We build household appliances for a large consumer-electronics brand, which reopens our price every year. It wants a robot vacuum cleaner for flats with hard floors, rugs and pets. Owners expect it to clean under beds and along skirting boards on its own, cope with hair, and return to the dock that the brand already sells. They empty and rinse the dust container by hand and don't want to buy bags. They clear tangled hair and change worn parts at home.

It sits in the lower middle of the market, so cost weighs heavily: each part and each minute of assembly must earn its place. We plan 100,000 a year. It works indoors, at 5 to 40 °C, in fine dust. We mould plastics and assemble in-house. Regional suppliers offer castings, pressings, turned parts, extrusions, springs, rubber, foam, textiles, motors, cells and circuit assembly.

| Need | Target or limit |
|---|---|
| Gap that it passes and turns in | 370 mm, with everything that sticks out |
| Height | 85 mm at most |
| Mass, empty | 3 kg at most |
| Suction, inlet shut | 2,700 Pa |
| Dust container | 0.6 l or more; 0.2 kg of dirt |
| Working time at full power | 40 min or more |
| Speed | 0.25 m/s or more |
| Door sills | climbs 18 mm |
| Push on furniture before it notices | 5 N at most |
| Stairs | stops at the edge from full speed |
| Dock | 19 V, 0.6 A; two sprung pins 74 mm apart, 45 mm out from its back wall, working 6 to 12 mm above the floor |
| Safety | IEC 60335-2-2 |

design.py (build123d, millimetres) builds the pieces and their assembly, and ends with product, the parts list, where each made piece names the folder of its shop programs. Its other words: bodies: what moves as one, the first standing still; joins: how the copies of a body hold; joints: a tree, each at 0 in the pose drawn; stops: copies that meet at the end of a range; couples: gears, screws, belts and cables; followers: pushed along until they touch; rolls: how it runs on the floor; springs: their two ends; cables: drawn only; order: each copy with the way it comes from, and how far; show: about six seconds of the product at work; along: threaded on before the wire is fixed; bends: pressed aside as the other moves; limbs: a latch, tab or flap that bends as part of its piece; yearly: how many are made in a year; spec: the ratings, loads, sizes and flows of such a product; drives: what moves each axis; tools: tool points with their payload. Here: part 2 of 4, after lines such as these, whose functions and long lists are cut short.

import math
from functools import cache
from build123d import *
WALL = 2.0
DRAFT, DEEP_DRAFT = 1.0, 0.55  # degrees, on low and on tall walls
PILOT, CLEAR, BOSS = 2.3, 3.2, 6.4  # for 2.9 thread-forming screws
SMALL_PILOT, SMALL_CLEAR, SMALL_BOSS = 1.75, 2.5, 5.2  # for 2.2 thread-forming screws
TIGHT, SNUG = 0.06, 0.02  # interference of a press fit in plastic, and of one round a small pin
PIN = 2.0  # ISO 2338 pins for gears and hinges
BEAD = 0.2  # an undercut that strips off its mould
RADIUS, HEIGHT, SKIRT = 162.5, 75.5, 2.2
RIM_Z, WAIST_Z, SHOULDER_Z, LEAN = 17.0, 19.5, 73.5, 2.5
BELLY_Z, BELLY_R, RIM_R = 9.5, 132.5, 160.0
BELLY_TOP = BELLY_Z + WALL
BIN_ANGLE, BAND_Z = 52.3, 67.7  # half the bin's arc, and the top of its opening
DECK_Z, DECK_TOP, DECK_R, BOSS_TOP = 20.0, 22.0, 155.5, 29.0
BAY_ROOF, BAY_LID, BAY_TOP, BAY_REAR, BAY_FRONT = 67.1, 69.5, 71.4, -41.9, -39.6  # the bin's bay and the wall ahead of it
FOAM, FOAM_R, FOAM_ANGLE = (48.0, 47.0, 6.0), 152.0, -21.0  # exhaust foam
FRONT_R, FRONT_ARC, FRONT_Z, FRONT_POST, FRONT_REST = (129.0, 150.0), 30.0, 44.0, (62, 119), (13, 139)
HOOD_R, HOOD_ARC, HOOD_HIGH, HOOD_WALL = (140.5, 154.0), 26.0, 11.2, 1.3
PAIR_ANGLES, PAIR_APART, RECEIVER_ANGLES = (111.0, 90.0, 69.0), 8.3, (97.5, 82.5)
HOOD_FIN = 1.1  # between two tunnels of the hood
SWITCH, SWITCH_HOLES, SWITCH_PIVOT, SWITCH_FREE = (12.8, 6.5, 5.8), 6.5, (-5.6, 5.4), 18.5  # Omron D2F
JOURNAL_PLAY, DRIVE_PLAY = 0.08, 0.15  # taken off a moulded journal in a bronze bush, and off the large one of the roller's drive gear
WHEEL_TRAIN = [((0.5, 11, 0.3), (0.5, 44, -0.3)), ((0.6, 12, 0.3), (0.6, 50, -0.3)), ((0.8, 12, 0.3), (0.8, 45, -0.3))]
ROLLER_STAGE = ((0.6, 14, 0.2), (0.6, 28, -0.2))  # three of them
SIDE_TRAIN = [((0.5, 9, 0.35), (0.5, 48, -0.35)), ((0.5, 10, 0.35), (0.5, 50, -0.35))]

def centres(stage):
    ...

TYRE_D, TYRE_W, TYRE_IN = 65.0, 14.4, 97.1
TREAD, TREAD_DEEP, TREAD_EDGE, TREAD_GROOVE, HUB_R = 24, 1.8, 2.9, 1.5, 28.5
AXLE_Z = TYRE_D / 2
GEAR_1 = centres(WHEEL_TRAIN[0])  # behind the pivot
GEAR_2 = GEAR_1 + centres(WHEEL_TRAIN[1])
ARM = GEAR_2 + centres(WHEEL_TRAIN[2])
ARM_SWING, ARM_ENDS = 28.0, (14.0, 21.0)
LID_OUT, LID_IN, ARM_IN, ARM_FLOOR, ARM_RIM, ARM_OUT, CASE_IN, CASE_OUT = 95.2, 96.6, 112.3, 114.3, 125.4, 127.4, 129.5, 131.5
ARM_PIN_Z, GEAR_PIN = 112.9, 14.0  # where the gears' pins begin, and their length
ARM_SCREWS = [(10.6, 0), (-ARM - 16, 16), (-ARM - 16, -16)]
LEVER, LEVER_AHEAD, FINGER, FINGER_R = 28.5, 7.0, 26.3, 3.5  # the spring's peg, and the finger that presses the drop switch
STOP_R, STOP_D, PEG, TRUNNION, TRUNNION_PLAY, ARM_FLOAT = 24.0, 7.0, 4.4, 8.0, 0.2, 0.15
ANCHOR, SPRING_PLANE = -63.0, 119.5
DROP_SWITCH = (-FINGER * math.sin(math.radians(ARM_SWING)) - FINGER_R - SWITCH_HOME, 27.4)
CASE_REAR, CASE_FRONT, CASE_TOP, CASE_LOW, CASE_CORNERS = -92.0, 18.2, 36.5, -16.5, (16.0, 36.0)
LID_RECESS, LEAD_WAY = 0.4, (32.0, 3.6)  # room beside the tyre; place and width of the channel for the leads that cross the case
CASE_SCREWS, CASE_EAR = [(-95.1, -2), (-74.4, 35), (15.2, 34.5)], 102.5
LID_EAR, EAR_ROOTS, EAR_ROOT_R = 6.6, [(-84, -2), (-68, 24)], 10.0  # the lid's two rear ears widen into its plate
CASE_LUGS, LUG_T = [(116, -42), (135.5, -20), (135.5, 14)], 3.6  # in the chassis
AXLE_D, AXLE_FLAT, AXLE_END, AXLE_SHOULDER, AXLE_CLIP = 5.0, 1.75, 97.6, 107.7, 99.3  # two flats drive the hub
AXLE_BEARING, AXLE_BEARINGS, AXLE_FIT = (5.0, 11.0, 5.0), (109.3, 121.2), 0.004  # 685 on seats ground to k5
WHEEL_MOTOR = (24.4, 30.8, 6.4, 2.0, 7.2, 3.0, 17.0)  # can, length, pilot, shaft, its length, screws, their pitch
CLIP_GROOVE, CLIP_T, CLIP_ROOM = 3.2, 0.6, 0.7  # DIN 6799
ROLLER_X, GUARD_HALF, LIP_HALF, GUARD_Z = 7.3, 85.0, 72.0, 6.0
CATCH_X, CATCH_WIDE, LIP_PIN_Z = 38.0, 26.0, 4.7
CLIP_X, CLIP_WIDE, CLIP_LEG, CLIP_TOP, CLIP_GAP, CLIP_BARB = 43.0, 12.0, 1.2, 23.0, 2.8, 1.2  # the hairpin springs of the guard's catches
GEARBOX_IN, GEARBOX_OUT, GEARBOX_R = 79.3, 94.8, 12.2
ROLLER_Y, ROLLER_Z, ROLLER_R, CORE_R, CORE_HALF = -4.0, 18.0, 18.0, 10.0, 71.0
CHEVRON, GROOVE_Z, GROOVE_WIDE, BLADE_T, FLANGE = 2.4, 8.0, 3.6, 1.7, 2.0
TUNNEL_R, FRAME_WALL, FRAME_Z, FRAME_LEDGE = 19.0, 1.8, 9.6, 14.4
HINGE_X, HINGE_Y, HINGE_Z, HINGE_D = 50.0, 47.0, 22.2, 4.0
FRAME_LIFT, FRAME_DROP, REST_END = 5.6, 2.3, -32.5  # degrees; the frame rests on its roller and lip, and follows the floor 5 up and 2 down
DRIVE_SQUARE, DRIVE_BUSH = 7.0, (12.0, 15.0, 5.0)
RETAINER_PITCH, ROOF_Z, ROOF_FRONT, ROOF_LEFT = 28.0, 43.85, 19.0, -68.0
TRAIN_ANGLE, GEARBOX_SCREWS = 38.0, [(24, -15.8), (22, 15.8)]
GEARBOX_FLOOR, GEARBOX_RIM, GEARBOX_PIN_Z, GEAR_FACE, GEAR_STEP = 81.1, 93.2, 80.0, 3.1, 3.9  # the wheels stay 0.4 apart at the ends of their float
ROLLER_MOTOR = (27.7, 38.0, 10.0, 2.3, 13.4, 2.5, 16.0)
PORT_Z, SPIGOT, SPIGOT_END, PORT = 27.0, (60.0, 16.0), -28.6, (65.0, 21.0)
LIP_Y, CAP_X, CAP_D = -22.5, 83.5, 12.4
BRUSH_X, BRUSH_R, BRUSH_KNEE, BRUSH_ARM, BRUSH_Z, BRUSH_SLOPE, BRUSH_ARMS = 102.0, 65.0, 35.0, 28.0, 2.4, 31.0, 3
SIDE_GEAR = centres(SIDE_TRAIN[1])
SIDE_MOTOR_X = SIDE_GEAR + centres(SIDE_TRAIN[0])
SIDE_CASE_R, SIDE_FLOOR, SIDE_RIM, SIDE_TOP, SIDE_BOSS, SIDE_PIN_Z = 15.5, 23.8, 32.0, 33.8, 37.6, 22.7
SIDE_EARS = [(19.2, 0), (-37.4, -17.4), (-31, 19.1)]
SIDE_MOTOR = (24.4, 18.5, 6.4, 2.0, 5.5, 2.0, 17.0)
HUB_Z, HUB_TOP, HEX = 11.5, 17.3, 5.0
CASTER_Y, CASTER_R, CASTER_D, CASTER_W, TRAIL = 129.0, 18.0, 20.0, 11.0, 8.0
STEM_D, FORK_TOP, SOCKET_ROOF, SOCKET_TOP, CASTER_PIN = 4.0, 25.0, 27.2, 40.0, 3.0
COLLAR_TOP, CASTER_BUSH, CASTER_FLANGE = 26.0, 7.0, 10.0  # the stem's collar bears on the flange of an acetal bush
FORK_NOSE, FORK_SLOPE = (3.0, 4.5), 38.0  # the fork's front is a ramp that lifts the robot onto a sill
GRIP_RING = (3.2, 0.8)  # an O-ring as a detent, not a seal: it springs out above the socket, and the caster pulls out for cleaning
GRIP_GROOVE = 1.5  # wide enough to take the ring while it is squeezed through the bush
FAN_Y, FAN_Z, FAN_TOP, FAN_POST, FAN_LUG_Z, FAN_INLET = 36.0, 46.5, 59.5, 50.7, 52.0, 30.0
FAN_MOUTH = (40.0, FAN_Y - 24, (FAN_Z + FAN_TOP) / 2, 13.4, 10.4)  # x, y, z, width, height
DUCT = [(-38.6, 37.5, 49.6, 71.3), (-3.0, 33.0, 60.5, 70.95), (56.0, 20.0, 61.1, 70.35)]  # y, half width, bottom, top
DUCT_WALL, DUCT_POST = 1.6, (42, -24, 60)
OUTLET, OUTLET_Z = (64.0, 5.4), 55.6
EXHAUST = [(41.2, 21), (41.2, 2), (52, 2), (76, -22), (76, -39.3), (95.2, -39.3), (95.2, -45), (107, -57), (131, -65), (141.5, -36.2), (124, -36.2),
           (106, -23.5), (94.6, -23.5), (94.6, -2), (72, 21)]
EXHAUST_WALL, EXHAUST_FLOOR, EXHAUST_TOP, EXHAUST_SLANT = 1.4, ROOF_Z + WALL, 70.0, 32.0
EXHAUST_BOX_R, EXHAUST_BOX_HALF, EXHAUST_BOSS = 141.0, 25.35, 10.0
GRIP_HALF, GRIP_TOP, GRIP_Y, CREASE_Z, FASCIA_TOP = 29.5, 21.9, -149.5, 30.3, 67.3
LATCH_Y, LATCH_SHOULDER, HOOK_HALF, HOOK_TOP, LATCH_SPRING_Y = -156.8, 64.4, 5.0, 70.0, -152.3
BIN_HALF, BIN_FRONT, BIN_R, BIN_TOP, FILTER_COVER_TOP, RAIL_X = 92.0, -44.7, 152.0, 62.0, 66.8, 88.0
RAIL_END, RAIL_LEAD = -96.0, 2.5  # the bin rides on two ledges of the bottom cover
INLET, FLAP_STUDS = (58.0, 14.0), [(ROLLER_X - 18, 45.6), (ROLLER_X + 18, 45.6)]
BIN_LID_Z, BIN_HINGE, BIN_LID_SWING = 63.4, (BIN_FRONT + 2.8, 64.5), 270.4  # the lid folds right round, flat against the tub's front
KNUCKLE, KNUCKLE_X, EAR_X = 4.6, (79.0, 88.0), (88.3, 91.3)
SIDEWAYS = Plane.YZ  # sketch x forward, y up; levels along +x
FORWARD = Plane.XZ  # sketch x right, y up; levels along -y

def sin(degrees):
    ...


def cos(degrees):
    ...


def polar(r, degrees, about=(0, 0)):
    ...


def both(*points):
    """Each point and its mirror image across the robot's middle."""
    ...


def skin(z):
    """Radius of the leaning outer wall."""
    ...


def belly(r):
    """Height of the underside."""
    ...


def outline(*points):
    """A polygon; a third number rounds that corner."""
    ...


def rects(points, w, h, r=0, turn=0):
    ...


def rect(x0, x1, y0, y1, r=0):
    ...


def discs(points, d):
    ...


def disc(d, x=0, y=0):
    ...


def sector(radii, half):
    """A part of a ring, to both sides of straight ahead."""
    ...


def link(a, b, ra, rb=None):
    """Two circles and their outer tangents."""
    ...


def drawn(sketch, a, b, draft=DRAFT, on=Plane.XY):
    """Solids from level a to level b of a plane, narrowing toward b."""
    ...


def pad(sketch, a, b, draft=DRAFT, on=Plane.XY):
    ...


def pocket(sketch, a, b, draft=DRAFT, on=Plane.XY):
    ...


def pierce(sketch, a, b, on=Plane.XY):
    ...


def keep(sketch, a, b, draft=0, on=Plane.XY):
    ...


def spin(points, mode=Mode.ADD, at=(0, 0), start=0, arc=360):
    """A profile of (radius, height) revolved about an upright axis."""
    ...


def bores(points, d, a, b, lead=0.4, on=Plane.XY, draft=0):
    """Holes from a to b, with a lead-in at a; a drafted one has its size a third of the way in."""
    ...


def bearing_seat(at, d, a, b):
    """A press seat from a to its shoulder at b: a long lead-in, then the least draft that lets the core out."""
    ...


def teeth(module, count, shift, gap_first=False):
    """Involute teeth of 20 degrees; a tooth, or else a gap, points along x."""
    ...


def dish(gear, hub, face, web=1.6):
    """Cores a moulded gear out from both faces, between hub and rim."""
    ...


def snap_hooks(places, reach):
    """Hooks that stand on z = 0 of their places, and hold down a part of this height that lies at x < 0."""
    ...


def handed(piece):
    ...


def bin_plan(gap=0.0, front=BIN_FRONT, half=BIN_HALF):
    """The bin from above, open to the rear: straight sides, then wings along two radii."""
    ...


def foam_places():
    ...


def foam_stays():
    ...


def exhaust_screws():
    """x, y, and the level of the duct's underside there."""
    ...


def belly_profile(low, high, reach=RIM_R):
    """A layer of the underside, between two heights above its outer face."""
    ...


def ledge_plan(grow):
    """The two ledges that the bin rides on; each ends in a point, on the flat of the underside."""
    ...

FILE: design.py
def cluster(large, small, face, length):
    """A wheel and its pinion in one moulding, free on a steel pin."""
    with BuildPart() as p:
        pad(teeth(*large), 0, face, 0)
        dish(large, small[0] * (small[1] / 2 + 1 + small[2]) + 0.2, face)
        pad(teeth(*small, True), face, length, 0)
        bores([(0, 0)], PIN + 0.18, 0, length, 0.3, draft=DEEP_DRAFT)
    return p.part


def pinion(gear, bore, face):
    with BuildPart() as p:
        pad(teeth(*gear, True), 0, face, 0)
        bores([(0, 0)], bore, 0, face, PINION_LEAD)
    return p.part


# Teeth, bores and face widths of the motors' pinions
PINIONS = {"wheel": (WHEEL_TRAIN[0][0], WHEEL_MOTOR[3] - 0.04, 4.8), "roller": (ROLLER_STAGE[0], ROLLER_MOTOR[3] - 0.01, 4.0), "side": (SIDE_TRAIN[0][0], SIDE_MOTOR[3] - 0.04, 3.4)}
PINION_LEAD, AXLE_GEAR_FACE, BRUSH_GEAR_FACE = 0.15, 5.8, 4.0


def make_wheel_pinion():
    return pinion(*PINIONS["wheel"])


def make_roller_pinion():
    return pinion(*PINIONS["roller"])


def make_side_pinion():
    return pinion(*PINIONS["side"])


def make_first_gear():
    return cluster(WHEEL_TRAIN[0][1], WHEEL_TRAIN[1][0], 4, 10.6)


def make_second_gear():
    return cluster(WHEEL_TRAIN[1][1], WHEEL_TRAIN[2][0], 4, 10.6)


def make_axle_gear():
    gear, face = WHEEL_TRAIN[2][1], AXLE_GEAR_FACE
    with BuildPart() as p:
        pad(teeth(*gear), 0, face, 0)
        dish(gear, 5, face, WALL)
        pad(disc(6.8), -0.35, face + 0.65, 0)  # collars that meet the bearings' inner rings
        bores([(0, 0)], AXLE_D - 0.04, -0.35, face + 0.65, 0.3)  # on the axle's knurl
    return p.part


def make_roller_gear():
    return cluster(ROLLER_STAGE[1], ROLLER_STAGE[0], GEAR_FACE, 2 * GEAR_STEP - 0.3)


def make_roller_drive_gear():
    with BuildPart() as p:
        pad(teeth(*ROLLER_STAGE[1]), 0, GEAR_FACE, 0)
        r, collar = (DRIVE_BUSH[0] - DRIVE_PLAY) / 2, GEARBOX_RIM - GEARBOX_FLOOR - 3.45
        spin([(0, 0), (0, -9.4), (r - 0.4, -9.4), (r - 0.1, -9.1), (r, 0)])
        pad(disc(6.6), GEAR_FACE, collar)  # takes the roller's side thrust to the end bush
        pad(disc(4 - JOURNAL_PLAY), collar, 13.2, DEEP_DRAFT)
        pocket(rects([(0, 0)], DRIVE_SQUARE, DRIVE_SQUARE, 0.6, TRAIN_ANGLE), -9.4, -3.6, DEEP_DRAFT)  # square socket for the roller
        pocket(disc(4.4), -3.6, 1.2)
        pocket(disc(3), 1.2, collar - 2)
    return p.part


def make_side_gear():
    return cluster(SIDE_TRAIN[0][1], SIDE_TRAIN[1][0], 3, 7.7)


def hexagon(across):
    with BuildSketch() as s:
        RegularPolygon(across / 2, 6, major_radius=False)
    return s.sketch


def make_brush_gear():
    gear, low = SIDE_TRAIN[1][1], SIDE_FLOOR + 0.3
    with BuildPart() as p:
        pad(teeth(*gear), 0, BRUSH_GEAR_FACE, 0)
        dish(gear, 3.6, BRUSH_GEAR_FACE)
        pad(disc(6 - JOURNAL_PLAY), 0, HUB_TOP - low, DEEP_DRAFT)
        pad(hexagon(HEX), HUB_TOP - low, HUB_Z + WALL - low, DEEP_DRAFT)
        pad(disc(3), BRUSH_GEAR_FACE, SIDE_RIM + 2.8 - low, DEEP_DRAFT)
        bores([(0, 0)], SMALL_PILOT, HUB_Z + WALL - low, 2, 0.3, draft=DEEP_DRAFT)
    return p.part


def motor_screws(motor, x=0):
    return [(x, way * motor[6] / 2) for way in (-1, 1)]


def arm_plan():
    return link((0, 0), (-ARM, 0), *ARM_ENDS)


@cache
def make_right_arm():
    pins, seat = [(-GEAR_1, 0), (-GEAR_2, 0)], AXLE_BEARINGS[0]
    with BuildPart() as p:
        pad(arm_plan(), ARM_IN, ARM_RIM, DEEP_DRAFT)
        pocket(link((0, 0), (-ARM, 0), ARM_ENDS[0] - 1.7, ARM_ENDS[1] - 1.7), ARM_RIM, ARM_FLOOR, DEEP_DRAFT)
        pad(discs(ARM_SCREWS, SMALL_BOSS), ARM_IN, ARM_RIM, DEEP_DRAFT)
        pad(disc(2 * ARM_ENDS[0]), ARM_IN, LID_IN + ARM_FLOAT, DEEP_DRAFT)  # the motor's tube is the inner trunnion
        pocket(disc(WHEEL_MOTOR[0] + 0.6), LID_IN + ARM_FLOAT, ARM_IN, DEEP_DRAFT)
        pad(disc(14.6, -ARM), ARM_IN, seat - 1.2)
        bearing_seat((-ARM, 0), AXLE_BEARING[1], ARM_FLOOR, seat)
        pierce(disc(8.6, -ARM) + disc(WHEEL_MOTOR[2] + 0.1) + discs(motor_screws(WHEEL_MOTOR), CLEAR), seat - 2, ARM_FLOOR)
        pad(discs(pins[1:], 4.4), ARM_IN, ARM_IN - 1)
        bores(pins, PIN + 0.03, ARM_FLOOR, ARM_PIN_Z - 0.05, 0.3)
        bores(ARM_SCREWS, SMALL_PILOT, ARM_RIM, ARM_IN, 0.3, draft=DEEP_DRAFT)
    return p.part


def make_left_arm():
    return handed(make_right_arm())


def spring_peg(at, root):
    """A peg for the spring's hook, with a bead that keeps the hook on."""
    r, tip = PEG / 2 - 0.02, SPRING_PLANE - 3
    spin([(0, root), (r + 0.08, root), (r, tip + 1.4), (r + BEAD, tip + 1.1), (r + BEAD, tip + 0.5), (r - 0.3, tip), (0, tip)], at=at)


@cache
def make_right_arm_cover():
    seat = AXLE_BEARINGS[1]
    lever = link((0, 0), (LEVER_AHEAD, LEVER), 5.8, 3.5) + link((0, 0), (0, FINGER), 6, FINGER_R)
    with BuildPart() as p:
        pad(arm_plan() + discs(ARM_SCREWS[1:], SMALL_BOSS + 0.4) + lever, ARM_RIM, ARM_OUT, 0)
        pad(lever + disc(STOP_D + 2, -STOP_R), ARM_OUT, CASE_IN - 0.5)  # backs the lever and the stop
        pad(disc(14.2, -ARM), ARM_RIM, seat)
        bearing_seat((-ARM, 0), AXLE_BEARING[1], seat, seat + AXLE_BEARING[2])
        spin([(0, ARM_OUT), (5.5, ARM_OUT), (5.4, CASE_IN - 0.2), (TRUNNION / 2, CASE_IN - 0.2), (TRUNNION / 2, CASE_OUT - 0.4), (TRUNNION / 2 - 0.4, CASE_OUT), (0, CASE_OUT)])
        pocket(disc(5), ARM_RIM, CASE_OUT - 1.6)
        pad(disc(STOP_D, -STOP_R), CASE_IN - 0.5, CASE_OUT, DEEP_DRAFT)  # runs in the case's slot and ends the swing
        pocket(disc(STOP_D - 3.4, -STOP_R), ARM_RIM, CASE_OUT - 1.6)
        spring_peg((LEVER_AHEAD, LEVER), ARM_RIM)
        pierce(disc(8.6, -ARM) + discs(ARM_SCREWS, SMALL_CLEAR), ARM_RIM, ARM_OUT)
        pins = [(-GEAR_1, 0), (-GEAR_2, 0)]
        pad(discs(pins, 4.4), ARM_OUT, ARM_OUT + 1)
        bores(pins, PIN + 0.03, ARM_RIM, ARM_PIN_Z + GEAR_PIN + 0.05, 0.3)
    return p.part


def make_left_arm_cover():
    return handed(make_right_arm_cover())


DROP_SWITCH_HOOK = Location(Plane((DROP_SWITCH[0] + 1.8, DROP_SWITCH[1] - SWITCH[0] / 2 - 0.05, CASE_IN), (0, -1, 0), (0, 0, -1)))


def case_plan(corner=CASE_CORNERS[0]):
    return outline((CASE_REAR, CASE_LOW), (CASE_FRONT - 11.4, CASE_LOW), (CASE_FRONT, CASE_LOW + 6), (CASE_FRONT, CASE_TOP, corner), (CASE_REAR, CASE_TOP, CASE_CORNERS[1]))


def case_lug_holes():
    """Upright holes for the screws into the chassis."""
    upright = Plane.ZX
    return drawn(discs([(x, y - ARM) for x, y in CASE_LUGS], CLEAR), -50, DECK_Z - AXLE_Z + 0.5, 0, upright)


@cache
def make_right_wheel_case():
    lug_top = DECK_Z - AXLE_Z
    with BuildPart() as p:
        pad(case_plan(), LID_IN, CASE_OUT, DEEP_DRAFT)
        pad(discs(CASE_SCREWS, 7.6), CASE_EAR, CASE_EAR + WALL, 0)
        kerbs = [(LEAD_WAY[0] - ARM + way * (LEAD_WAY[1] / 2 + 1), CASE_TOP + 0.6) for way in (-1, 1)]
        pad(rects(kerbs, WALL, 3.6), LID_IN, CASE_IN - 4, DEEP_DRAFT)
        pocket(outline((CASE_REAR + 1.8, -30), (CASE_FRONT - 1.8, -30), (CASE_FRONT - 1.8, CASE_TOP - 1.8, CASE_CORNERS[0] - 1.8), (CASE_REAR + 1.8, CASE_TOP - 1.8, CASE_CORNERS[1] - 1.8)), LID_IN, CASE_IN, DEEP_DRAFT)
        pierce(discs(CASE_SCREWS, SMALL_CLEAR), CASE_EAR, CASE_EAR + WALL)
        (x, y), *outer = CASE_LUGS
        pad(rect(y - ARM - 4, CASE_REAR + 1, lug_top - LUG_T, lug_top), x - 4.2, x + 4.2, DEEP_DRAFT)
        pad(rects([(y - ARM, lug_top - LUG_T / 2) for _, y in outer], 11, LUG_T), CASE_OUT, outer[0][0] + 4, DEEP_DRAFT)
        add(case_lug_holes(), mode=Mode.SUBTRACT)
        bores([(0, 0)], TRUNNION + TRUNNION_PLAY, CASE_IN, CASE_OUT)
        with BuildSketch() as slot:
            with BuildLine():
                CenterArc((0, 0), STOP_R, 180.4, ARM_SWING - 0.8)
            SlotArc(slot.pending_edges[0], STOP_D + 0.3)
        pierce(slot.sketch, CASE_IN, CASE_OUT)
        pad(disc(7.4, ANCHOR, LEVER), CASE_IN, SPRING_PLANE + 3.6)  # the spring's fixed end
        spring_peg((ANCHOR, LEVER), SPRING_PLANE + 3.6)
        pocket(disc(3.8, ANCHOR, LEVER), CASE_OUT, SPRING_PLANE + 5.4)
        pad(discs([(DROP_SWITCH[0], DROP_SWITCH[1] + way * SWITCH_HOLES / 2) for way in (-1, 1)], PIN - 0.1), CASE_IN, CASE_IN - 3, 0)
        snap_hooks([DROP_SWITCH_HOOK], SWITCH[2])
    return p.part


def make_left_wheel_case():
    return handed(make_right_wheel_case())


SWITCH_LEAD = (-35.0, 32.9)  # the drop switch's lead is laid into a notch of the lid here


@cache
def make_right_case_lid():
    with BuildPart() as p:
        ears = [link(at, root, LID_EAR / 2, EAR_ROOT_R) for at, root in zip(CASE_SCREWS, EAR_ROOTS)]
        pad(case_plan(3) + ears + disc(LID_EAR, *CASE_SCREWS[2]), LID_OUT, LID_IN, 0)  # the corner over the pivot is filled out to its screw
        roof = CASE_TOP - 1.85  # tongues and a strut bear on the case's top wall, and take the wheel's load off the screws
        pad(disc(2 * ARM_ENDS[0] + 3.4) + rect(-0.7, 0.7, 0, roof) + rect(-9, 0.7, roof - 1.4, roof), LID_IN, LID_IN + 4.5)
        notch = lambda r: link(SWITCH_LEAD, (SWITCH_LEAD[0], CASE_TOP + 2), r)
        pad(rect(-54, -8, roof - 1.3, roof) + (notch(2.9) & rect(-54, 0, 0, roof)), LID_IN, LID_IN + 2.9, 0)  # the rib runs round the notch
        tube = 2 * (ARM_ENDS[0] - (ARM_IN - LID_IN - 4.5) * sin(DEEP_DRAFT))
        pocket(disc(tube + TRUNNION_PLAY), LID_IN + 4.5, LID_IN, DEEP_DRAFT)
        pierce(link((-ARM, 0), polar(ARM, 180 + ARM_SWING), TYRE_D / 2 + 0.6), LID_IN - LID_RECESS, LID_IN)
        pad(discs(CASE_SCREWS, SMALL_BOSS), LID_IN, CASE_EAR)
        bores(CASE_SCREWS, SMALL_PILOT, CASE_EAR, LID_OUT, 0.3, draft=DEEP_DRAFT)
        pierce(disc(WHEEL_MOTOR[0] + 1), LID_OUT, LID_IN)
        pocket(notch(1.6), LID_IN + 2.9, LID_OUT - 0.5)
    return p.part


def make_left_case_lid():
    return handed(make_right_case_lid())


AXLE_LENGTH, AXLE_LEAD = AXLE_BEARINGS[1] + AXLE_BEARING[2] - AXLE_END, 0.4


def axle_profile():
    r, groove = (AXLE_D + AXLE_FIT) / 2, AXLE_CLIP - AXLE_END
    return [(0, 0), (r - AXLE_LEAD, 0), (r, AXLE_LEAD), (r, groove), (CLIP_GROOVE / 2, groove), (CLIP_GROOVE / 2, groove + CLIP_ROOM), (r, groove + CLIP_ROOM),
            (r, AXLE_LENGTH - AXLE_LEAD), (r - AXLE_LEAD, AXLE_LENGTH), (0, AXLE_LENGTH)]


def make_axle():
    with BuildPart() as p:
        spin(axle_profile())
        pierce(rects(both((AXLE_FLAT + 1, 0)), 2, 2 * AXLE_D), 0, AXLE_SHOULDER - AXLE_END)
    return p.part


HUB_WEB = 5.4  # the middle of the hub's web


def rim_line():
    return [(HUB_R - 0.2, 0), (HUB_R, HUB_WEB), (HUB_R - 0.2, TYRE_W)]


@cache
def make_wheel_hub():
    low, high, a, b = HUB_WEB - 1, HUB_WEB + 1, AXLE_CLIP + CLIP_ROOM - TYRE_IN, AXLE_SHOULDER - TYRE_IN
    with BuildPart() as p:
        spin([(0, a), (4.6, a), (4.7, low), (HUB_R - 2.1, low), (HUB_R - 1.9, 0), *rim_line(), (HUB_R - 1.9, TYRE_W), (HUB_R - 2.1, high),
              (9.6, high), (9.4, TYRE_W - 0.4), (8.1, TYRE_W - 0.4), (7.9, high), (4.8, high), (4.6, b), (0, b)])
        for k in range(6):
            spoke = Plane(Rot(0, 0, 60 * k))
            pad(rect(9, HUB_R - 1, -0.7, 0.7), high, TYRE_W - 2, on=spoke)
            pad(rect(9, HUB_R - 1, -0.7, 0.7), low, 1.6, 0, on=spoke)
        pierce(disc(AXLE_D - 0.04) & rects([(0, 0)], 2 * AXLE_FLAT - 0.04, 10), a, b)  # tight, so that it does not hammer on the flats
    return p.part


@cache
def make_tyre():
    r = TYRE_D / 2
    with BuildPart() as p:
        rows = [(0, TREAD_EDGE, 0), (TREAD_EDGE + TREAD_GROOVE, TYRE_W - TREAD_EDGE - TREAD_GROOVE, 0.5), (TYRE_W - TREAD_EDGE, TYRE_W, 0)]
        for a, b, stagger in rows:
            with BuildSketch() as row:
                Circle(r)
                Circle(HUB_R + 1, mode=Mode.SUBTRACT)
                with PolarLocations(r - 1, TREAD, start_angle=360 / TREAD * (0.5 + stagger)):
                    Rectangle(8, 2.4, mode=Mode.SUBTRACT)
            pad(row.sketch, a, b, 0)
        spin([*rim_line(), (r - TREAD_DEEP, TYRE_W), (r - TREAD_DEEP, 0)])
    return p.part


# Caster
def fork_pin_hole():
    return drawn(disc(CASTER_PIN - TIGHT, -TRAIL, CASTER_D / 2), -40, 40, 0, FORWARD)


def fork_slot(grow=0.0):
    return rects([(-TRAIL, 0)], CASTER_D + 1.4 + 2 * grow, CASTER_W + 0.9 + 2 * grow, 2 + grow)


FORK_BOWL = [(0, FORK_NOSE[1]), (11, FORK_NOSE[1], 4), (CASTER_R - 0.4, 11, 5), (CASTER_R, 18)]


def fork_ramp(rise):
    """What lies under the ramp at the fork's front."""
    (x, z), slope = FORK_NOSE, sin(FORK_SLOPE) / cos(FORK_SLOPE)
    return drawn(outline((x - 8, z - 8 * slope + rise), (x + 20, z + 20 * slope + rise), (x + 20, -10), (x - 8, -10)), -30, 30, 0, FORWARD)


def make_caster_fork():
    roof = CASTER_D + 1
    with BuildPart() as p:
        spin(FORK_BOWL + [(0, 18)])
        hollow = spin([(0, 6.4), (10.2, 6.4, 2.2), (CASTER_R - 2.2, 11.8, 3.2), (CASTER_R - 1.8, 18), (0, 18)], Mode.PRIVATE)
        add(hollow - fork_ramp(2.3), mode=Mode.SUBTRACT)
        hood = drawn(fork_slot(1.7), 4, roof + 1.8)[0]
        add(hood & spin([*FORK_BOWL, (CASTER_R - 0.2, 30), (0, 30)], Mode.PRIVATE))
        add(fork_ramp(0), mode=Mode.SUBTRACT)
        pocket(fork_slot(), 4, roof, DEEP_DRAFT)
        pad(disc(8.4), roof + 1, FORK_TOP)
        pad(disc(7.4), roof + 1, STEM[0])
        bores([(0, 0)], STEM_D - TIGHT, FORK_TOP, STEM[0], 0.3)
        add(fork_pin_hole(), mode=Mode.SUBTRACT)
    return p.part


def make_caster_wheel():
    r, h = CASTER_D / 2, CASTER_W / 2
    half = [(CASTER_PIN / 2 + 0.1, h), (3.3, h), (3.5, 0.9), (r - 2.3, 0.9), (r - 2.5 + 0.4, h - 0.3), (r - 0.7, h - 0.3), (r - 0.15, h / 2, 12)]
    with BuildPart() as p:
        spin([*half, (r, 0), *[(q[0], -q[1], *q[2:]) for q in reversed(half)]])
    return p.part


STEM = (CASTER_D - 0.4, SOCKET_TOP + 3)  # its two ends


def stem_profile():
    r, (low, top) = STEM_D / 2, STEM
    return [(0, low), (r - 0.3, low), (r, low + 0.3), (r, FORK_TOP), (3.2, FORK_TOP), (3.2, COLLAR_TOP), (r, COLLAR_TOP), (r, top - 0.3), (r - 0.3, top), (0, top)]


STEM_GROOVE = (SOCKET_TOP + 0.05, SOCKET_TOP + 0.05 + GRIP_GROOVE)


def make_caster_stem():
    with BuildPart() as p:
        spin(stem_profile())
        pierce(disc(2 * STEM_D) - disc(GRIP_RING[0]), *STEM_GROOVE)
    return p.part


GEARBOX = Plane((0, ROLLER_Y, ROLLER_Z), (0, cos(TRAIN_ANGLE), sin(TRAIN_ANGLE)), (-1, 0, 0))  # x along the gear train, z to the robot's left
STAGE = centres(ROLLER_STAGE)
FRAME_LEFT, FRAME_RIGHT = ROLLER_X - GUARD_HALF, ROLLER_X + GUARD_HALF
FRAME_OUT = TUNNEL_R + FRAME_WALL


def gearbox_screws():
    """Their y and z in the robot."""
    return [tuple(GEARBOX.from_local_coords(q))[1:] for q in GEARBOX_SCREWS]


def tunnel(r, low=FRAME_Z):
    foot = r + (ROLLER_Z - low) * sin(DRAFT)
    return outline((ROLLER_Y - foot, low), (ROLLER_Y + foot, low), (ROLLER_Y + r, ROLLER_Z), (ROLLER_Y - r, ROLLER_Z)) + (disc(2 * r, ROLLER_Y, ROLLER_Z) & rect(-50, 50, ROLLER_Z, 60))


def spigot_section():
    """Its sides are drafted both ways from the middle."""
    half, rise = SPIGOT[0] / 2, SPIGOT[1] / 2
    right = [(half, -rise, 3), (half + rise * sin(DRAFT), 0), (half, rise, 3)]
    return Pos(ROLLER_X, PORT_Z) * outline(*right, *[(-q[0], -q[1], *q[2:]) for q in right])


def frame_throat():
    return drawn(rects([(ROLLER_X, PORT_Z)], SPIGOT[0] - 2.8, SPIGOT[1] - 2.8, 1.6), -SPIGOT_END, 12, DEEP_DRAFT, FORWARD)


def frame_rests():
    """Two tabs that come down on the bottom cover when the robot is lifted."""
    return rects([(x, REST_END + 4.5) for x in (FRAME_LEFT + 14, FRAME_RIGHT - 14)], 10, 9, 1)


REST_Z = BELLY_TOP + (HINGE_Y - REST_END) * sin(FRAME_DROP)
CLIP_Y = ROLLER_Y - FRAME_OUT - 0.3  # the front of the hairpins
BAR_Y, BAR_TOP = CLIP_Y - 2 * CLIP_LEG - CLIP_GAP - 0.05, FRAME_Z + FRAME_WALL  # the frame's bars, which their barbs lie on


def catch_places(y):
    return [(ROLLER_X + way * CATCH_X, y) for way in (-1, 1)]


def clip_places(y):
    return [(ROLLER_X + way * CLIP_X, y) for way in (-1, 1)]


@cache
def make_roller_frame():
    (y1, z1), (y2, z2) = gearbox_screws()
    with BuildPart() as p:
        pad(tunnel(FRAME_OUT), FRAME_LEFT, FRAME_RIGHT + 1, 0, SIDEWAYS)
        keep(rect(FRAME_LEFT - 5, FRAME_RIGHT, -50, 50), FRAME_Z, 60, DEEP_DRAFT)
        facet = outline((ROLLER_Y - FRAME_OUT + 0.15, FRAME_Z), (ROLLER_Y - FRAME_OUT - 0.1, PORT_Z - 4), (SPIGOT_END, PORT_Z - 4), (SPIGOT_END, FRAME_Z))
        pierce(facet, ROLLER_X - SPIGOT[0] / 2 - 0.2, ROLLER_X + SPIGOT[0] / 2 + 0.2, SIDEWAYS)  # drafted the other way under the spigot
        pad(spigot_section(), 10, -SPIGOT_END, 0, FORWARD)
        pad(rects([(ROLLER_X, PORT_Z)], SPIGOT[0] - 8, SPIGOT[1] + 0.7), -SPIGOT_END - 1.2, -SPIGOT_END - 0.3, 0, FORWARD)  # two ribs keep the bellows' stretched sleeve on
        pad(rect(-GEARBOX_IN - 1, -70.5, y1 - 2.4, y1 + 2.4), 34, z1 + 2.4)  # blocks that the gearbox is screwed to
        pad(rect(-GEARBOX_IN - 1, -70.5, 15.5, y2 + 2.6), z2 - 2.2, z2 + 2.2)
        pierce(rect(-90, -GEARBOX_IN, -50, 50), 0, 60)
        pad(rects(catch_places(ROLLER_Y + FRAME_OUT + 0.4), CATCH_WIDE - 4, 2.6), FRAME_Z, FRAME_LEDGE)  # ledges for the guard's hooks
        loops = rects(clip_places(BAR_Y + 2.2), CLIP_WIDE + 4.6, 8.4) - rects(clip_places(BAR_Y + 4), CLIP_WIDE + 0.6, 8)
        pad(loops, FRAME_Z, BAR_TOP, 0)
        pad(frame_rests(), REST_Z, REST_Z + WALL, 0)
        pierce(rects([(HINGE_X, 19)], 4, 4), FRAME_Z, FRAME_LEDGE)
        pad(rects(both((HINGE_X, 16.3)), 4.4, 2.2), HINGE_Z - 1, FRAME_Z, DEEP_DRAFT)  # roots of the arms
        arms = rects(both((HINGE_X, (HINGE_Y + 15.5) / 2)), 4, HINGE_Y - 15.5)
        pad(arms, HINGE_Z, HINGE_Z + HINGE_D / 2)
        pad(arms, HINGE_Z, HINGE_Z - HINGE_D / 2)
        for x in (-HINGE_X, HINGE_X):
            pad(disc(HINGE_D, HINGE_Y, HINGE_Z), x - 6.5, x + 6.5, 0, SIDEWAYS)
        room = drawn(tunnel(TUNNEL_R, FRAME_Z - 1), -100, 100, 0, SIDEWAYS)[0]
        room &= drawn(rect(FRAME_LEFT + 1.7, FRAME_RIGHT - 1.7, -50, 50), FRAME_Z - 1, 60, DEEP_DRAFT)[0]
        # Three ribs are left standing round the roller's end cap
        room -= drawn(rects([(FRAME_RIGHT - 3, ROLLER_Y + way * (CAP_D / 2 + 0.95)) for way in (-1, 1)], 10, 1.8), 38, FRAME_Z - 1, DEEP_DRAFT)
        room -= drawn(rects([(FRAME_RIGHT - 3, ROLLER_Y)], 10, 1.6), 38, ROLLER_Z + CAP_D / 2 + 0.1, DEEP_DRAFT)
        add([room, *frame_throat()], mode=Mode.SUBTRACT)
        pierce(link((ROLLER_Y, ROLLER_Z), (ROLLER_Y, 0), 9.3, 9.6), -GEARBOX_IN, FRAME_LEFT + 3, SIDEWAYS)
        bores(gearbox_screws(), SMALL_PILOT, -GEARBOX_IN, -72, 0.3, SIDEWAYS, DEEP_DRAFT)
    return p.part


def gearbox_plan(grow=0.0):
    return link((0, 0), (3 * STAGE, 0), GEARBOX_R + grow)

@cache
def make_roller_gear_case():
    with BuildPart() as p:
        pad(gearbox_plan(), GEARBOX_IN, GEARBOX_RIM, DEEP_DRAFT)
        pad(Sketch([link(q, (q[0], q[1] * 0.6), 3.4).face() for q in GEARBOX_SCREWS]), GEARBOX_IN, GEARBOX_FLOOR, 0)
        pocket(gearbox_plan(-1.5), GEARBOX_RIM, GEARBOX_FLOOR, DEEP_DRAFT)
        pad(disc(DRIVE_BUSH[1] + 3.4), GEARBOX_IN, GEARBOX_FLOOR - 6.2)
        pad(disc(5, 2 * STAGE), GEARBOX_FLOOR, GEARBOX_FLOOR + GEAR_STEP + 0.1)
        bearing_seat((0, 0), DRIVE_BUSH[1], GEARBOX_FLOOR, GEARBOX_FLOOR - DRIVE_BUSH[2])
        pierce(disc(DRIVE_BUSH[0] + 0.8) + disc(ROLLER_MOTOR[2] + 0.1, 3 * STAGE) + discs(motor_screws(ROLLER_MOTOR, 3 * STAGE), 2.7) + discs(GEARBOX_SCREWS, SMALL_CLEAR), 70, GEARBOX_FLOOR)
        bores([(STAGE, 0)], PIN + 0.05, GEARBOX_FLOOR, GEARBOX_PIN_Z - 0.05, 0.2)
        bores([(2 * STAGE, 0)], PIN - SNUG, GEARBOX_FLOOR + GEAR_STEP + 0.1, GEARBOX_PIN_Z - 0.05, 0.3)
    return p.part


def make_roller_gear_cover():
    with BuildPart() as p:
        pad(gearbox_plan() + discs(GEARBOX_SCREWS, 7.6), GEARBOX_OUT, GEARBOX_RIM)
        pad(discs(GEARBOX_SCREWS, 7), GEARBOX_RIM, GEARBOX_FLOOR, DEEP_DRAFT)
        pocket(discs(GEARBOX_SCREWS, 4.8), GEARBOX_OUT, GEARBOX_FLOOR + 1.9, DEEP_DRAFT)
        pad(disc(5, STAGE), GEARBOX_RIM, GEARBOX_RIM - GEAR_STEP - 0.2)
        pierce(discs(GEARBOX_SCREWS, SMALL_CLEAR), GEARBOX_FLOOR, GEARBOX_OUT)
        pad(disc(10.4), GEARBOX_RIM, GEARBOX_RIM - 3)
        bores([(0, 0)], 7 - TIGHT, GEARBOX_RIM - 3, GEARBOX_RIM, 0.3)
        pierce(disc(4.8), GEARBOX_RIM, GEARBOX_OUT)
        bores([(STAGE, 0)], PIN - SNUG, GEARBOX_RIM - GEAR_STEP - 0.2, GEARBOX_PIN_Z + GEAR_PIN + 0.05, 0.3)
        bores([(2 * STAGE, 0)], PIN + 0.05, GEARBOX_RIM, GEARBOX_PIN_Z + GEAR_PIN + 0.05, 0.2)
    return p.part


def make_hinge_retainer():
    holes = both((RETAINER_PITCH / 2, 0))
    with BuildPart() as p:
        pad(link(*holes, 4), 0, WALL, 0)
        pierce(discs(holes, CLEAR), 0, WALL)
    return p.part


def chevron(width, half=CORE_HALF - 1.5):
    line = [(-half, CHEVRON), (0, -CHEVRON), (half, CHEVRON)]
    return outline(*[(x, y - width / 2) for x, y in line], *[(x, y + width / 2) for x, y in reversed(line)])


def core_bores():
    return [s for way in (-1, 1) for s in drawn(disc(14), way * CORE_HALF, way * 1.2, DEEP_DRAFT, SIDEWAYS)]


def make_roller_core():
    with BuildPart() as p:
        pad(disc(2 * CORE_R), -CORE_HALF, CORE_HALF, 0, SIDEWAYS)
        add(core_bores(), mode=Mode.SUBTRACT)
        for k in range(4):
            pierce(chevron(GROOVE_WIDE), GROOVE_Z, CORE_R + 1, Plane(Rot(90 * k, 0, 0)))
    return p.part


def make_roller_blade():
    """It is moulded onto the core, and bonds over its whole foot."""
    with BuildPart() as p:
        pad(chevron(GROOVE_WIDE), GROOVE_Z, CORE_R + 1, 0)
        keep(disc(2 * CORE_R), -CORE_HALF, CORE_HALF, 0, SIDEWAYS)
        pad(chevron(BLADE_T, CORE_HALF - 1.6), GROOVE_Z + 0.5, ROLLER_R + 1)
        keep(disc(2 * ROLLER_R), -CORE_HALF, CORE_HALF, 0, SIDEWAYS)
    return p.part


def make_bristle_row():
    """Tufts stapled into a back of ABS, and trimmed to the blades' radius."""
    half = CORE_HALF - 1.5
    with BuildPart() as p:
        pad(chevron(GROOVE_WIDE - 0.1, half - 0.1), GROOVE_Z, CORE_R + 0.5, 0)
        tufts = [(x, CHEVRON * (2 * abs(x) / half - 1)) for x in range(-66, 67, 4)]
        pad(discs(tufts, 2.8), ROLLER_R + 0.2, CORE_R + 0.4, 5.5)
        keep(disc(2 * ROLLER_R), -CORE_HALF, CORE_HALF, 0, SIDEWAYS)
    return p.part


def roller_plug():
    """Flange and hollow spigot of an end of the roller; the core's end face is at z = 0."""
    spin([(0, FLANGE), (11.5, FLANGE), (11.5, 0), (6.95, 0), (6.85, -4.6), (6.45, -5), (5.2, -5), (5, 0), (0, 0)])


def make_roller_drive_end():
    with BuildPart() as p:
        roller_plug()
        pad(disc(9.6), FLANGE, 7.3)
        side, corner = DRIVE_SQUARE - 0.25, 0.8
        pad(rects([(0, 0)], side, side, corner), 7.3, 11.3, DEEP_DRAFT)  # the flats that drive
        pad(rects([(0, 0)], side - 0.08, side - 0.08, corner), 11.3, 13.8, 12)  # a lead-in, so that the roller tilts in
        pocket(disc(5.6), 0, 5.4)
        pocket(disc(3), 5.4, 11.6)
    return p.part


def make_roller_idle_end():
    with BuildPart() as p:
        roller_plug()
        pad(disc(7), 0, -3, 0)
        pad(disc(7), FLANGE, 4.6, 0)
        bores([(0, 0)], 3 - SNUG, 4.6, -3, 0.3)
    return p.part


def make_roller_cap():
    with BuildPart() as p:
        pad(rects([(0, 0)], CAP_D, CAP_D, 3), 0, 6.4)
        chamfer(p.edges().group_by(Axis.Z)[-1], 0.5)
        bores([(0, 0)], 7 - TIGHT, 0, 3, 0.3)
        pierce(disc(5.4), 0, 4.6)
    return p.part


GUARD_Y, GUARD_TOP = FRAME_OUT + 3.4, GUARD_Z + FRAME_WALL  # half its depth


def hook_windows():
    """Slots under the barbs of the guard's hooks."""
    return drawn(rects(catch_places(ROLLER_Y + GUARD_Y - 2.1), CATCH_WIDE - 8, 1.6), GUARD_Z, FRAME_LEDGE + 0.1, DEEP_DRAFT)


def hairpin():
    """A catch from the side: up from the guard, over, and down past its square barb to the tab."""
    inner, rear = CLIP_Y - CLIP_LEG, BAR_Y + 0.05
    return outline((CLIP_Y, GUARD_Z + 1), (CLIP_Y - 0.2, CLIP_TOP, 1.5), (rear + 1, CLIP_TOP, 1.5), (rear + 0.3, BAR_TOP + 4), (BAR_Y - CLIP_BARB, BAR_TOP + 0.6),
                   (BAR_Y - CLIP_BARB, BAR_TOP + 0.1), (rear, BAR_TOP + 0.1), (rear + 0.06, GUARD_Z), (rear + CLIP_LEG, GUARD_Z), (rear + CLIP_LEG + 0.9, CLIP_TOP - CLIP_LEG, 0.6),
                   (inner - 0.2, CLIP_TOP - CLIP_LEG, 0.6), (inner, GUARD_Z + 1))


def clip_slabs():
    return drawn(rects(clip_places(BAR_Y), CLIP_WIDE, 20), GUARD_Z, CLIP_TOP + 1, DEEP_DRAFT)


@cache
def make_roller_guard():
    front = ROLLER_Y + GUARD_Y
    with BuildPart() as p:
        pad(rects([(ROLLER_X, ROLLER_Y)], 2 * GUARD_HALF, 2 * GUARD_Y, 3), GUARD_Z, FRAME_Z)
        chamfer(p.edges().group_by(Axis.Z)[0], 0.8)
        pocket(rects([(ROLLER_X, ROLLER_Y)], 2 * GUARD_HALF - 3.4, 2 * TUNNEL_R + 0.4, 1.5), FRAME_Z, GUARD_TOP, 0)
        pocket(rects(catch_places(front), CATCH_WIDE, 6.4), FRAME_Z, GUARD_TOP, 2)
        pierce(rects(catch_places(CLIP_Y - CLIP_LEG - 2), CATCH_WIDE + 1.6, 4), GUARD_Z, FRAME_Z)
        # It hooks in at the front, and swings up until two catches click at the rear; their tabs are pushed forward to free it
        pad(rects(catch_places(front - 0.8), CATCH_WIDE - 3, 1.3), GUARD_TOP, FRAME_LEDGE + 2.6, DEEP_DRAFT)
        hook = outline((front - 1, FRAME_LEDGE + 0.1), (front - 2.3, FRAME_LEDGE + 0.1), (front - 2.3, FRAME_LEDGE + 0.6), (front - 1, FRAME_LEDGE + 2.5))
        for x, _ in catch_places(0):
            pad(hook, x - CATCH_WIDE / 2 + 4.3, x + CATCH_WIDE / 2 - 4.3, 0, SIDEWAYS)
        bar = drawn(hairpin(), -100, 100, 0, SIDEWAYS)[0]
        add([bar & slab for slab in clip_slabs()])
        pad(rects(catch_places(BAR_Y + 0.7), CATCH_WIDE, CLIP_LEG + 0.2), GUARD_Z, FRAME_Z - 0.7, 0)
        add(hook_windows(), mode=Mode.SUBTRACT)
        pierce(disc(DRIVE_BUSH[1] + 3.8, ROLLER_Y, ROLLER_Z), FRAME_LEFT - 1, FRAME_LEFT + 3, SIDEWAYS)  # clears the gearbox's neck
        pad(rect(CAP_X + 1, CAP_X + 5.5, ROLLER_Y - 1, ROLLER_Y + 1), GUARD_TOP, ROLLER_Z - CAP_D / 2 - 0.1)  # holds the roller's cap up
        pierce(rects([(ROLLER_X, ROLLER_Y)], 2 * CORE_HALF + 8, 31.4, 2) + lip_tabs(0.1), GUARD_Z, FRAME_Z)
    return p.part


LIP_TABS, LIP_TAB = (-60, -13, 13, 60), 14.0


def lip_tabs(grow=0.0):
    return rects([(ROLLER_X + x, LIP_Y) for x in LIP_TABS], LIP_TAB + grow, 1.4 + grow)


def make_roller_lip():
    with BuildPart() as p:
        blade = outline((LIP_Y - 0.7, GUARD_Z), (LIP_Y - 0.7, 3.4), (LIP_Y + 2.4, 0), (LIP_Y + 3.6, 0), (LIP_Y + 0.7, 3.9), (LIP_Y + 0.7, GUARD_Z))
        pad(blade, ROLLER_X - LIP_HALF, ROLLER_X + LIP_HALF, 0, SIDEWAYS)
        pad(disc(1.3, LIP_Y, LIP_PIN_Z), ROLLER_X - LIP_HALF - 1.6, ROLLER_X + LIP_HALF + 1.6, 0, SIDEWAYS)
        pierce(rects([(ROLLER_X + way * (LIP_HALF - 2.2), LIP_Y) for way in (-1, 1)], 1.3, 4), GUARD_Z - 0.9, GUARD_Z)
        pad(lip_tabs(), GUARD_Z, GUARD_TOP, 0)
        bead = outline((LIP_Y - 0.7, GUARD_TOP), (LIP_Y + 1.3, GUARD_TOP), (LIP_Y + 1.3, GUARD_TOP + 0.3), (LIP_Y + 0.3, GUARD_TOP + 1.4), (LIP_Y - 0.7, GUARD_TOP + 1.4))
        for x in LIP_TABS:
            pad(bead, ROLLER_X + x - LIP_TAB / 2, ROLLER_X + x + LIP_TAB / 2, 0, SIDEWAYS)
    return p.part


# Sections of the bellows from the bin forward: y, and how far it stands outside the frame's spigot; the folds are under 0.6 thick, so that the frame floats
BELLOWS_WALL, BELLOWS_FLANGE, BELLOWS_BEAD = 1.2, 1.4, 0.8
BELLOWS = [(BAY_REAR, 2.5), (BAY_FRONT + BELLOWS_BEAD, 2.5), (-37.0, 0.2), (-35.0, 4.2), (-33.0, 0.2), (-31.0, 4.2), (SPIGOT_END - 0.4, 1.1), (-25.3, 1.1)]


def bellows_body(inset, ends=0.0):
    rows = [(BELLOWS[0][0] - ends, BELLOWS[0][1]), *BELLOWS[1:]]
    sections = [FORWARD.offset(-y) * rects([(ROLLER_X, PORT_Z)], SPIGOT[0] + 2 * (out - inset), SPIGOT[1] + 2 * (out - inset), 3 + out - inset) for y, out in rows]
    return loft(sections, ruled=True, mode=Mode.PRIVATE)


def make_bellows():
    with BuildPart() as p:
        add(bellows_body(0))
        pad(rects([(ROLLER_X, PORT_Z)], PORT[0] + 3, PORT[1] + 3, 7), -BAY_REAR, BELLOWS_FLANGE - BAY_REAR, 0, FORWARD)
        pad(rects([(ROLLER_X, PORT_Z)], PORT[0] + 1, PORT[1] + 1, 6), -BAY_FRONT, -BAY_FRONT - BELLOWS_BEAD, 0, FORWARD)  # snaps through the port like a grommet
        add(bellows_body(BELLOWS_WALL, BELLOWS_FLANGE), mode=Mode.SUBTRACT)
    return p.part


# Side brush
def side_case_plan(grow=0.0):
    return link((0, 0), (-SIDE_MOTOR_X, 0), SIDE_CASE_R + grow)


def side_ear_plan():
    return Sketch([link(q, (q[0] * 0.7 - 0.3 * SIDE_MOTOR_X * (q[0] < 0), q[1] * 0.7), 3.6).face() for q in SIDE_EARS])


def make_side_gear_case():
    with BuildPart() as p:
        pad(side_case_plan(), SIDE_RIM, DECK_TOP)
        pad(side_ear_plan(), SIDE_RIM, SIDE_RIM - WALL, 0)
        pocket(side_case_plan(-1.7), SIDE_RIM, SIDE_FLOOR)
        pad(disc(12.6), DECK_TOP, SIDE_FLOOR - 5.2)
        bearing_seat((0, 0), 9, SIDE_FLOOR, SIDE_FLOOR - 4)
        bores([(-SIDE_GEAR, 0)], PIN + 0.05, SIDE_FLOOR, SIDE_PIN_Z - 0.05, 0.2)
        pierce(disc(6.8) + discs(SIDE_EARS, CLEAR), 10, SIDE_RIM)
    return p.part


def make_side_gear_lid():
    with BuildPart() as p:
        pad(side_case_plan() + side_ear_plan(), SIDE_RIM, SIDE_TOP, 0)
        pad(side_case_plan(-1.85) - side_case_plan(-3) - disc(2 * SIDE_CASE_R - 3, -SIDE_GEAR) - rect(-SIDE_MOTOR_X, 0, -20, 20), SIDE_RIM, SIDE_RIM - 1.5, 0)  # spigot
        pierce(disc(SIDE_MOTOR[2] + 0.1, -SIDE_MOTOR_X) + discs(motor_screws(SIDE_MOTOR, -SIDE_MOTOR_X), 2.2) + discs(SIDE_EARS, CLEAR), SIDE_RIM, SIDE_TOP)
        pad(disc(9.4) + disc(4, -SIDE_GEAR), SIDE_TOP, SIDE_BOSS)
        bores([(0, 0)], 6 - TIGHT, SIDE_RIM, SIDE_RIM + 3, 0.3)
        bores([(-SIDE_GEAR, 0)], PIN - SNUG, SIDE_RIM, SIDE_PIN_Z + GEAR_PIN + 0.05, 0.3)
    return p.part


def brush_line(r):
    """Height of the middle of a brush arm."""
    return min(BRUSH_Z + max(BRUSH_KNEE - r, 0) * sin(BRUSH_SLOPE) / cos(BRUSH_SLOPE), HUB_TOP - 2.8)


BRUSH_SHOULDER = BRUSH_KNEE - (HUB_TOP - 2.8 - BRUSH_Z) * cos(BRUSH_SLOPE) / sin(BRUSH_SLOPE)


@cache
def make_bristle_bundle():
    root, t = BRUSH_ARM - 6, 0.65
    side = outline((root, brush_line(root) - t), (BRUSH_KNEE, BRUSH_Z - t + 0.1, 8), (BRUSH_R, BRUSH_Z - t + 0.1), (BRUSH_R, BRUSH_Z + t - 0.1), (BRUSH_KNEE + 0.2, BRUSH_Z + t - 0.1, 7), (root, brush_line(root) + t))
    with BuildPart() as p:
        pad(side, -5, 5, 0, FORWARD)
        keep(outline((root, -1), (BRUSH_ARM + 1, -1), (BRUSH_R, -3.5), (BRUSH_R, 3.5), (BRUSH_ARM + 1, 1), (root, 1)), 0, HUB_TOP)
    return p.part


def brush_arms():
    return [Rot(0, 0, 360 / BRUSH_ARMS * k) for k in range(BRUSH_ARMS)]


@cache
def make_side_brush():
    line = [(r, brush_line(r)) for r in (5, BRUSH_SHOULDER, BRUSH_ARM)]
    with BuildPart() as p:
        for place in brush_arms():
            pad(outline(*[(r, z - 1.5) for r, z in line], *[(r, z + 1.5) for r, z in reversed(line)]), -2, 2, 0, Plane(place * FORWARD.location))
        spin([(0, HUB_Z), (5.6, HUB_Z, 1), (7, brush_line(0)), (5.4, HUB_TOP, 1), (0, HUB_TOP)])
        pocket(hexagon(HEX + 0.1), HUB_TOP, HUB_Z + WALL, DEEP_DRAFT)
        pierce(disc(SMALL_CLEAR), HUB_Z, HUB_TOP)
        add([place * make_bristle_bundle() for place in brush_arms()], mode=Mode.SUBTRACT)
    return p.part


# Suction duct
def duct_body(inset, shorter=0.0):
    rows = [*DUCT[:-1], (DUCT[-1][0] - shorter, *DUCT[-1][1:])]
    side = outline(*[(y, low + inset) for y, _, low, _ in rows], *[(y, top - inset) for y, _, _, top in reversed(rows)])
    plan = outline(*[(half - inset, y) for y, half, _, _ in rows], *[(inset - half, y) for y, half, _, _ in reversed(rows)])
    with BuildPart() as p:
        pad(side, -60, 60, 0, SIDEWAYS)
        keep(plan, 0, HEIGHT)
        fillet([edge for edge in p.edges() if abs(edge.tangent_at().Y) > 0.5], 2.4 - inset)
    return p.part


def duct_holes():
    return drawn(disc(FAN_INLET, 0, FAN_Y), 20, DUCT[-1][2] + DUCT_WALL + 0.3, 0) + drawn(discs(both(DUCT_POST), CLEAR), 20, DUCT_POST[2] + 3, 0)


def make_duct():
    x, y, z = DUCT_POST
    with BuildPart() as p:
        add(duct_body(0))
        pad(rects(both((x - 3, z + 1.1)), 14.5, 2.5), -DUCT[0][0], -y - 4.5, DEEP_DRAFT, FORWARD)
        add([duct_body(DUCT_WALL, DUCT_WALL), *duct_holes()], mode=Mode.SUBTRACT)
    return p.part


# Exhaust duct
def exhaust_plan(inset):
    with BuildSketch() as s:
        add(outline(*EXHAUST))
        if inset:
            offset(amount=-inset, kind=Kind.INTERSECTION)
    return s.sketch


def exhaust_box_plan(inset):
    half = EXHAUST_BOX_HALF - inset
    return Rot(0, 0, FOAM_ANGLE) * rect(EXHAUST_BOX_R + inset, RADIUS + 5, -half, half)


def exhaust_body(inset):
    """The neck, slanted where it passes the wheel case, and the box; both open upward."""
    centre = (ARM + CASE_REAR + CASE_CORNERS[1], AXLE_Z + CASE_TOP - CASE_CORNERS[1])
    touch = polar(CASE_CORNERS[1] + 0.4 + inset, 180 - EXHAUST_SLANT, centre)
    low, high = (polar(way * 30, 90 - EXHAUST_SLANT, touch) for way in (-1, 1))
    slant = drawn(outline(low, high, (high[0], low[1])), 80, 150, 0, SIDEWAYS)[0] & drawn(rect(LID_OUT - 1.2 - inset, 150, -60, 0), 30, 75, DEEP_DRAFT)[0]
    neck = drawn(exhaust_plan(inset), EXHAUST_TOP, EXHAUST_FLOOR + inset, DEEP_DRAFT)[0] - slant
    return neck + drawn(exhaust_box_plan(inset), EXHAUST_TOP, DECK_TOP + inset, DEEP_DRAFT)


def within_skirt(gap=0.4):
    return [(0, RIM_Z), (skin(RIM_Z) - SKIRT - gap, RIM_Z), (skin(HEIGHT) - SKIRT - gap, HEIGHT), (0, HEIGHT)]


def exhaust_inlet():
    x, y, z, wide, high = FAN_MOUTH
    return drawn(rects([(y, z)], wide, high, 1), 0, x + 4, 0, SIDEWAYS)


def make_exhaust_duct():
    with BuildPart() as p:
        add(exhaust_body(0))
        add([exhaust_body(EXHAUST_WALL), *exhaust_inlet()], mode=Mode.SUBTRACT)
        pad(foam_stays(), DECK_TOP + EXHAUST_WALL, DECK_TOP + 9, on=Plane(foam_places()[1]))
        for x, y, floor in exhaust_screws():
            pad(disc(BOSS, x, y), floor + EXHAUST_WALL, floor + EXHAUST_BOSS)
            bores([(x, y)], PILOT, floor, floor + EXHAUST_BOSS - 1.6, draft=DEEP_DRAFT)
        spin(within_skirt(), Mode.INTERSECT)
    return p.part


def make_exhaust_lid():
    with BuildPart() as p:
        pad(exhaust_plan(0) + exhaust_box_plan(0), EXHAUST_TOP, EXHAUST_TOP + EXHAUST_WALL, 0)
        pad((exhaust_plan(EXHAUST_WALL + 0.15) - exhaust_plan(EXHAUST_WALL + 1.25)) & rect(0, 90, -60, 60), EXHAUST_TOP, EXHAUST_TOP - 1, 0)  # locates it for welding
        keep(disc(2 * (skin(EXHAUST_TOP + EXHAUST_WALL) - SKIRT - 0.4)), 0, HEIGHT)
    return p.part


# Hood of the front board's optics
def hood_fins():
    """Angle, and distance to the side, of each wall of the tunnels."""
    pairs = [(angle, way * PAIR_APART) for angle in PAIR_ANGLES for way in (-1, 0, 1)]
    return pairs + [(angle, way * PAIR_APART / 2) for angle in RECEIVER_ANGLES for way in (-1, 1)]


def hood_room(inset, front):
    return drawn(sector((HOOD_R[0] + inset, front), HOOD_ARC - math.degrees(inset / HOOD_R[0])), 0, HOOD_HIGH - inset, DEEP_DRAFT)


def make_optics_hood():
    """Each lamp and each eye looks out through a black tunnel of its own, so that no lamp's glare in the window reaches its eye."""
    with BuildPart() as p:
        add(hood_room(0, HOOD_R[1]))
        pad(Sketch([link(at, (at[0] * 0.98, at[1] * 1.09), 3.4).face() for at in both(FRONT_POST)]), 0, HOOD_WALL, 0)
        add(hood_room(HOOD_WALL, RADIUS), mode=Mode.SUBTRACT)
        for angle, aside in hood_fins():
            fin = rects([(aside, sum(HOOD_R) / 2 - 0.1)], HOOD_FIN, HOOD_R[1] - HOOD_R[0] - 1.2)
            pad(fin, HOOD_HIGH - HOOD_WALL, 0, DEEP_DRAFT, Plane(Rot(0, 0, angle - 90)))
        pierce(discs(both(FRONT_POST), CLEAR), 0, HOOD_WALL)
    return p.part


# Dust bin
def tub_plan(inset):
    """The tub's walls at their foot, drawn in by inset."""
    return bin_plan(-inset, BIN_FRONT - inset) & disc(2 * (BIN_R - inset)) & rect(-200, 200, GRIP_Y + inset, 0)


def grip_hollow():
    return drawn(rect(-GRIP_HALF, GRIP_HALF, -200, GRIP_Y, 7), BELLY_Z, GRIP_TOP, DEEP_DRAFT)


def tub_ports():
    ports = rects([(ROLLER_X, PORT_Z)], *INLET, 2) + rects([(0, OUTLET_Z)], *OUTLET, 1) + discs(FLAP_STUDS, 3 - 0.2)
    return drawn(ports, 0, 2.8 - BIN_FRONT, 0, FORWARD)


def hinge_holes(d, reach):
    return [s for way in (-1, 1) for s in drawn(disc(d, *BIN_HINGE), way * 170, way * reach, 0, SIDEWAYS)]


def ear_room(side, outer):
    """The upright slab that a hinge ear lies in."""
    return drawn(rect(side * EAR_X[0], side * outer, BIN_FRONT - 4, 0), 54, 68, DEEP_DRAFT)[0]


def hinge_ears():
    """They stand ahead of the rim, so that the lid's gasket runs all round."""
    y, z = BIN_HINGE
    neck = outline((y - 3.8, 55), (y - 3, 55), (y - 1.3, 58.5), (y - 1.3, z), (y - 2.1, z + 0.7), (y - 3.1, BIN_TOP), (y - 3.8, BIN_TOP))
    bar = drawn(neck + disc(KNUCKLE, y, z), -100, 100, 0, SIDEWAYS)[0]
    return [bar & ear_room(side, EAR_X[1]) for side in (-1, 1)]


@cache
def make_bin_tub():
    inner = lambda z: skin(z) - SKIRT
    with BuildPart() as p:
        pad(disc(2 * BIN_R) & rect(-200, 200, GRIP_Y - 0.1, 0), BELLY_Z, BIN_TOP, DEEP_DRAFT)
        pad(rect(-GRIP_HALF - 1.8, GRIP_HALF + 1.8, -170, GRIP_Y + 2), BELLY_Z, GRIP_TOP + WALL)  # roof of the finger recess
        for angle in (-49, -27, 27, 49):  # ribs that the fascia is welded to
            pad(rect(-1.1, 1.1, -170, 1.2 - BIN_R), BELLY_Z, BIN_TOP - 2, DEEP_DRAFT, Plane(Rot(0, 0, angle)))
        pad(rects(both((19.4, -159)), 2, 22), GRIP_TOP + WALL, BIN_TOP - 2, DEEP_DRAFT)  # guides of the latch, welded to the fascia too
        pad(disc(3.2, 0, LATCH_SPRING_Y), GRIP_TOP + WALL, GRIP_TOP + WALL + 3, 5)  # peg of its spring
        pocket(tub_plan(2.2), BIN_TOP, BELLY_Z, DEEP_DRAFT)
        spin([(0, BELLY_Z), (RADIUS, BELLY_Z), *belly_profile(0, WALL, RADIUS)[3:]])
        pad(ledge_plan(3), BELLY_TOP, BELLY_TOP + 2.1, 0)
        spin([(0, BELLY_Z), (BELLY_R, BELLY_Z), (inner(RIM_Z), belly(inner(RIM_Z))), (inner(BAND_Z), BAND_Z), (0, BAND_Z)], Mode.INTERSECT)
        keep(bin_plan(), BELLY_Z, BAND_Z, DEEP_DRAFT)
        add(hinge_ears())
        add(grip_hollow() + rail_steps() + tub_ports() + hinge_holes(PIN + 0.2, EAR_X[0]), mode=Mode.SUBTRACT)
    return p.part


def rail_steps():
    """Rebates by which the bin slides on the bottom cover."""
    front = BIN_FRONT + 0.5
    corners = Sketch([outline((side * (RAIL_X - 1.5), front), (side * (RAIL_X + 0.5), front - 5), (side * (RAIL_X + 0.5), front)).face() for side in (-1, 1)])
    lead_in = outline((front, BELLY_TOP), (front, BELLY_TOP + RAIL_LEAD + 0.4), (front - RAIL_LEAD - 1.2, BELLY_TOP))
    ramps = [s for side in (-1, 1) for s in drawn(lead_in, side * RAIL_X, side * 110, 0, SIDEWAYS)]
    return drawn(ledge_plan(0) + corners, BELLY_Z - 1, BELLY_TOP + 0.1, 0) + ramps
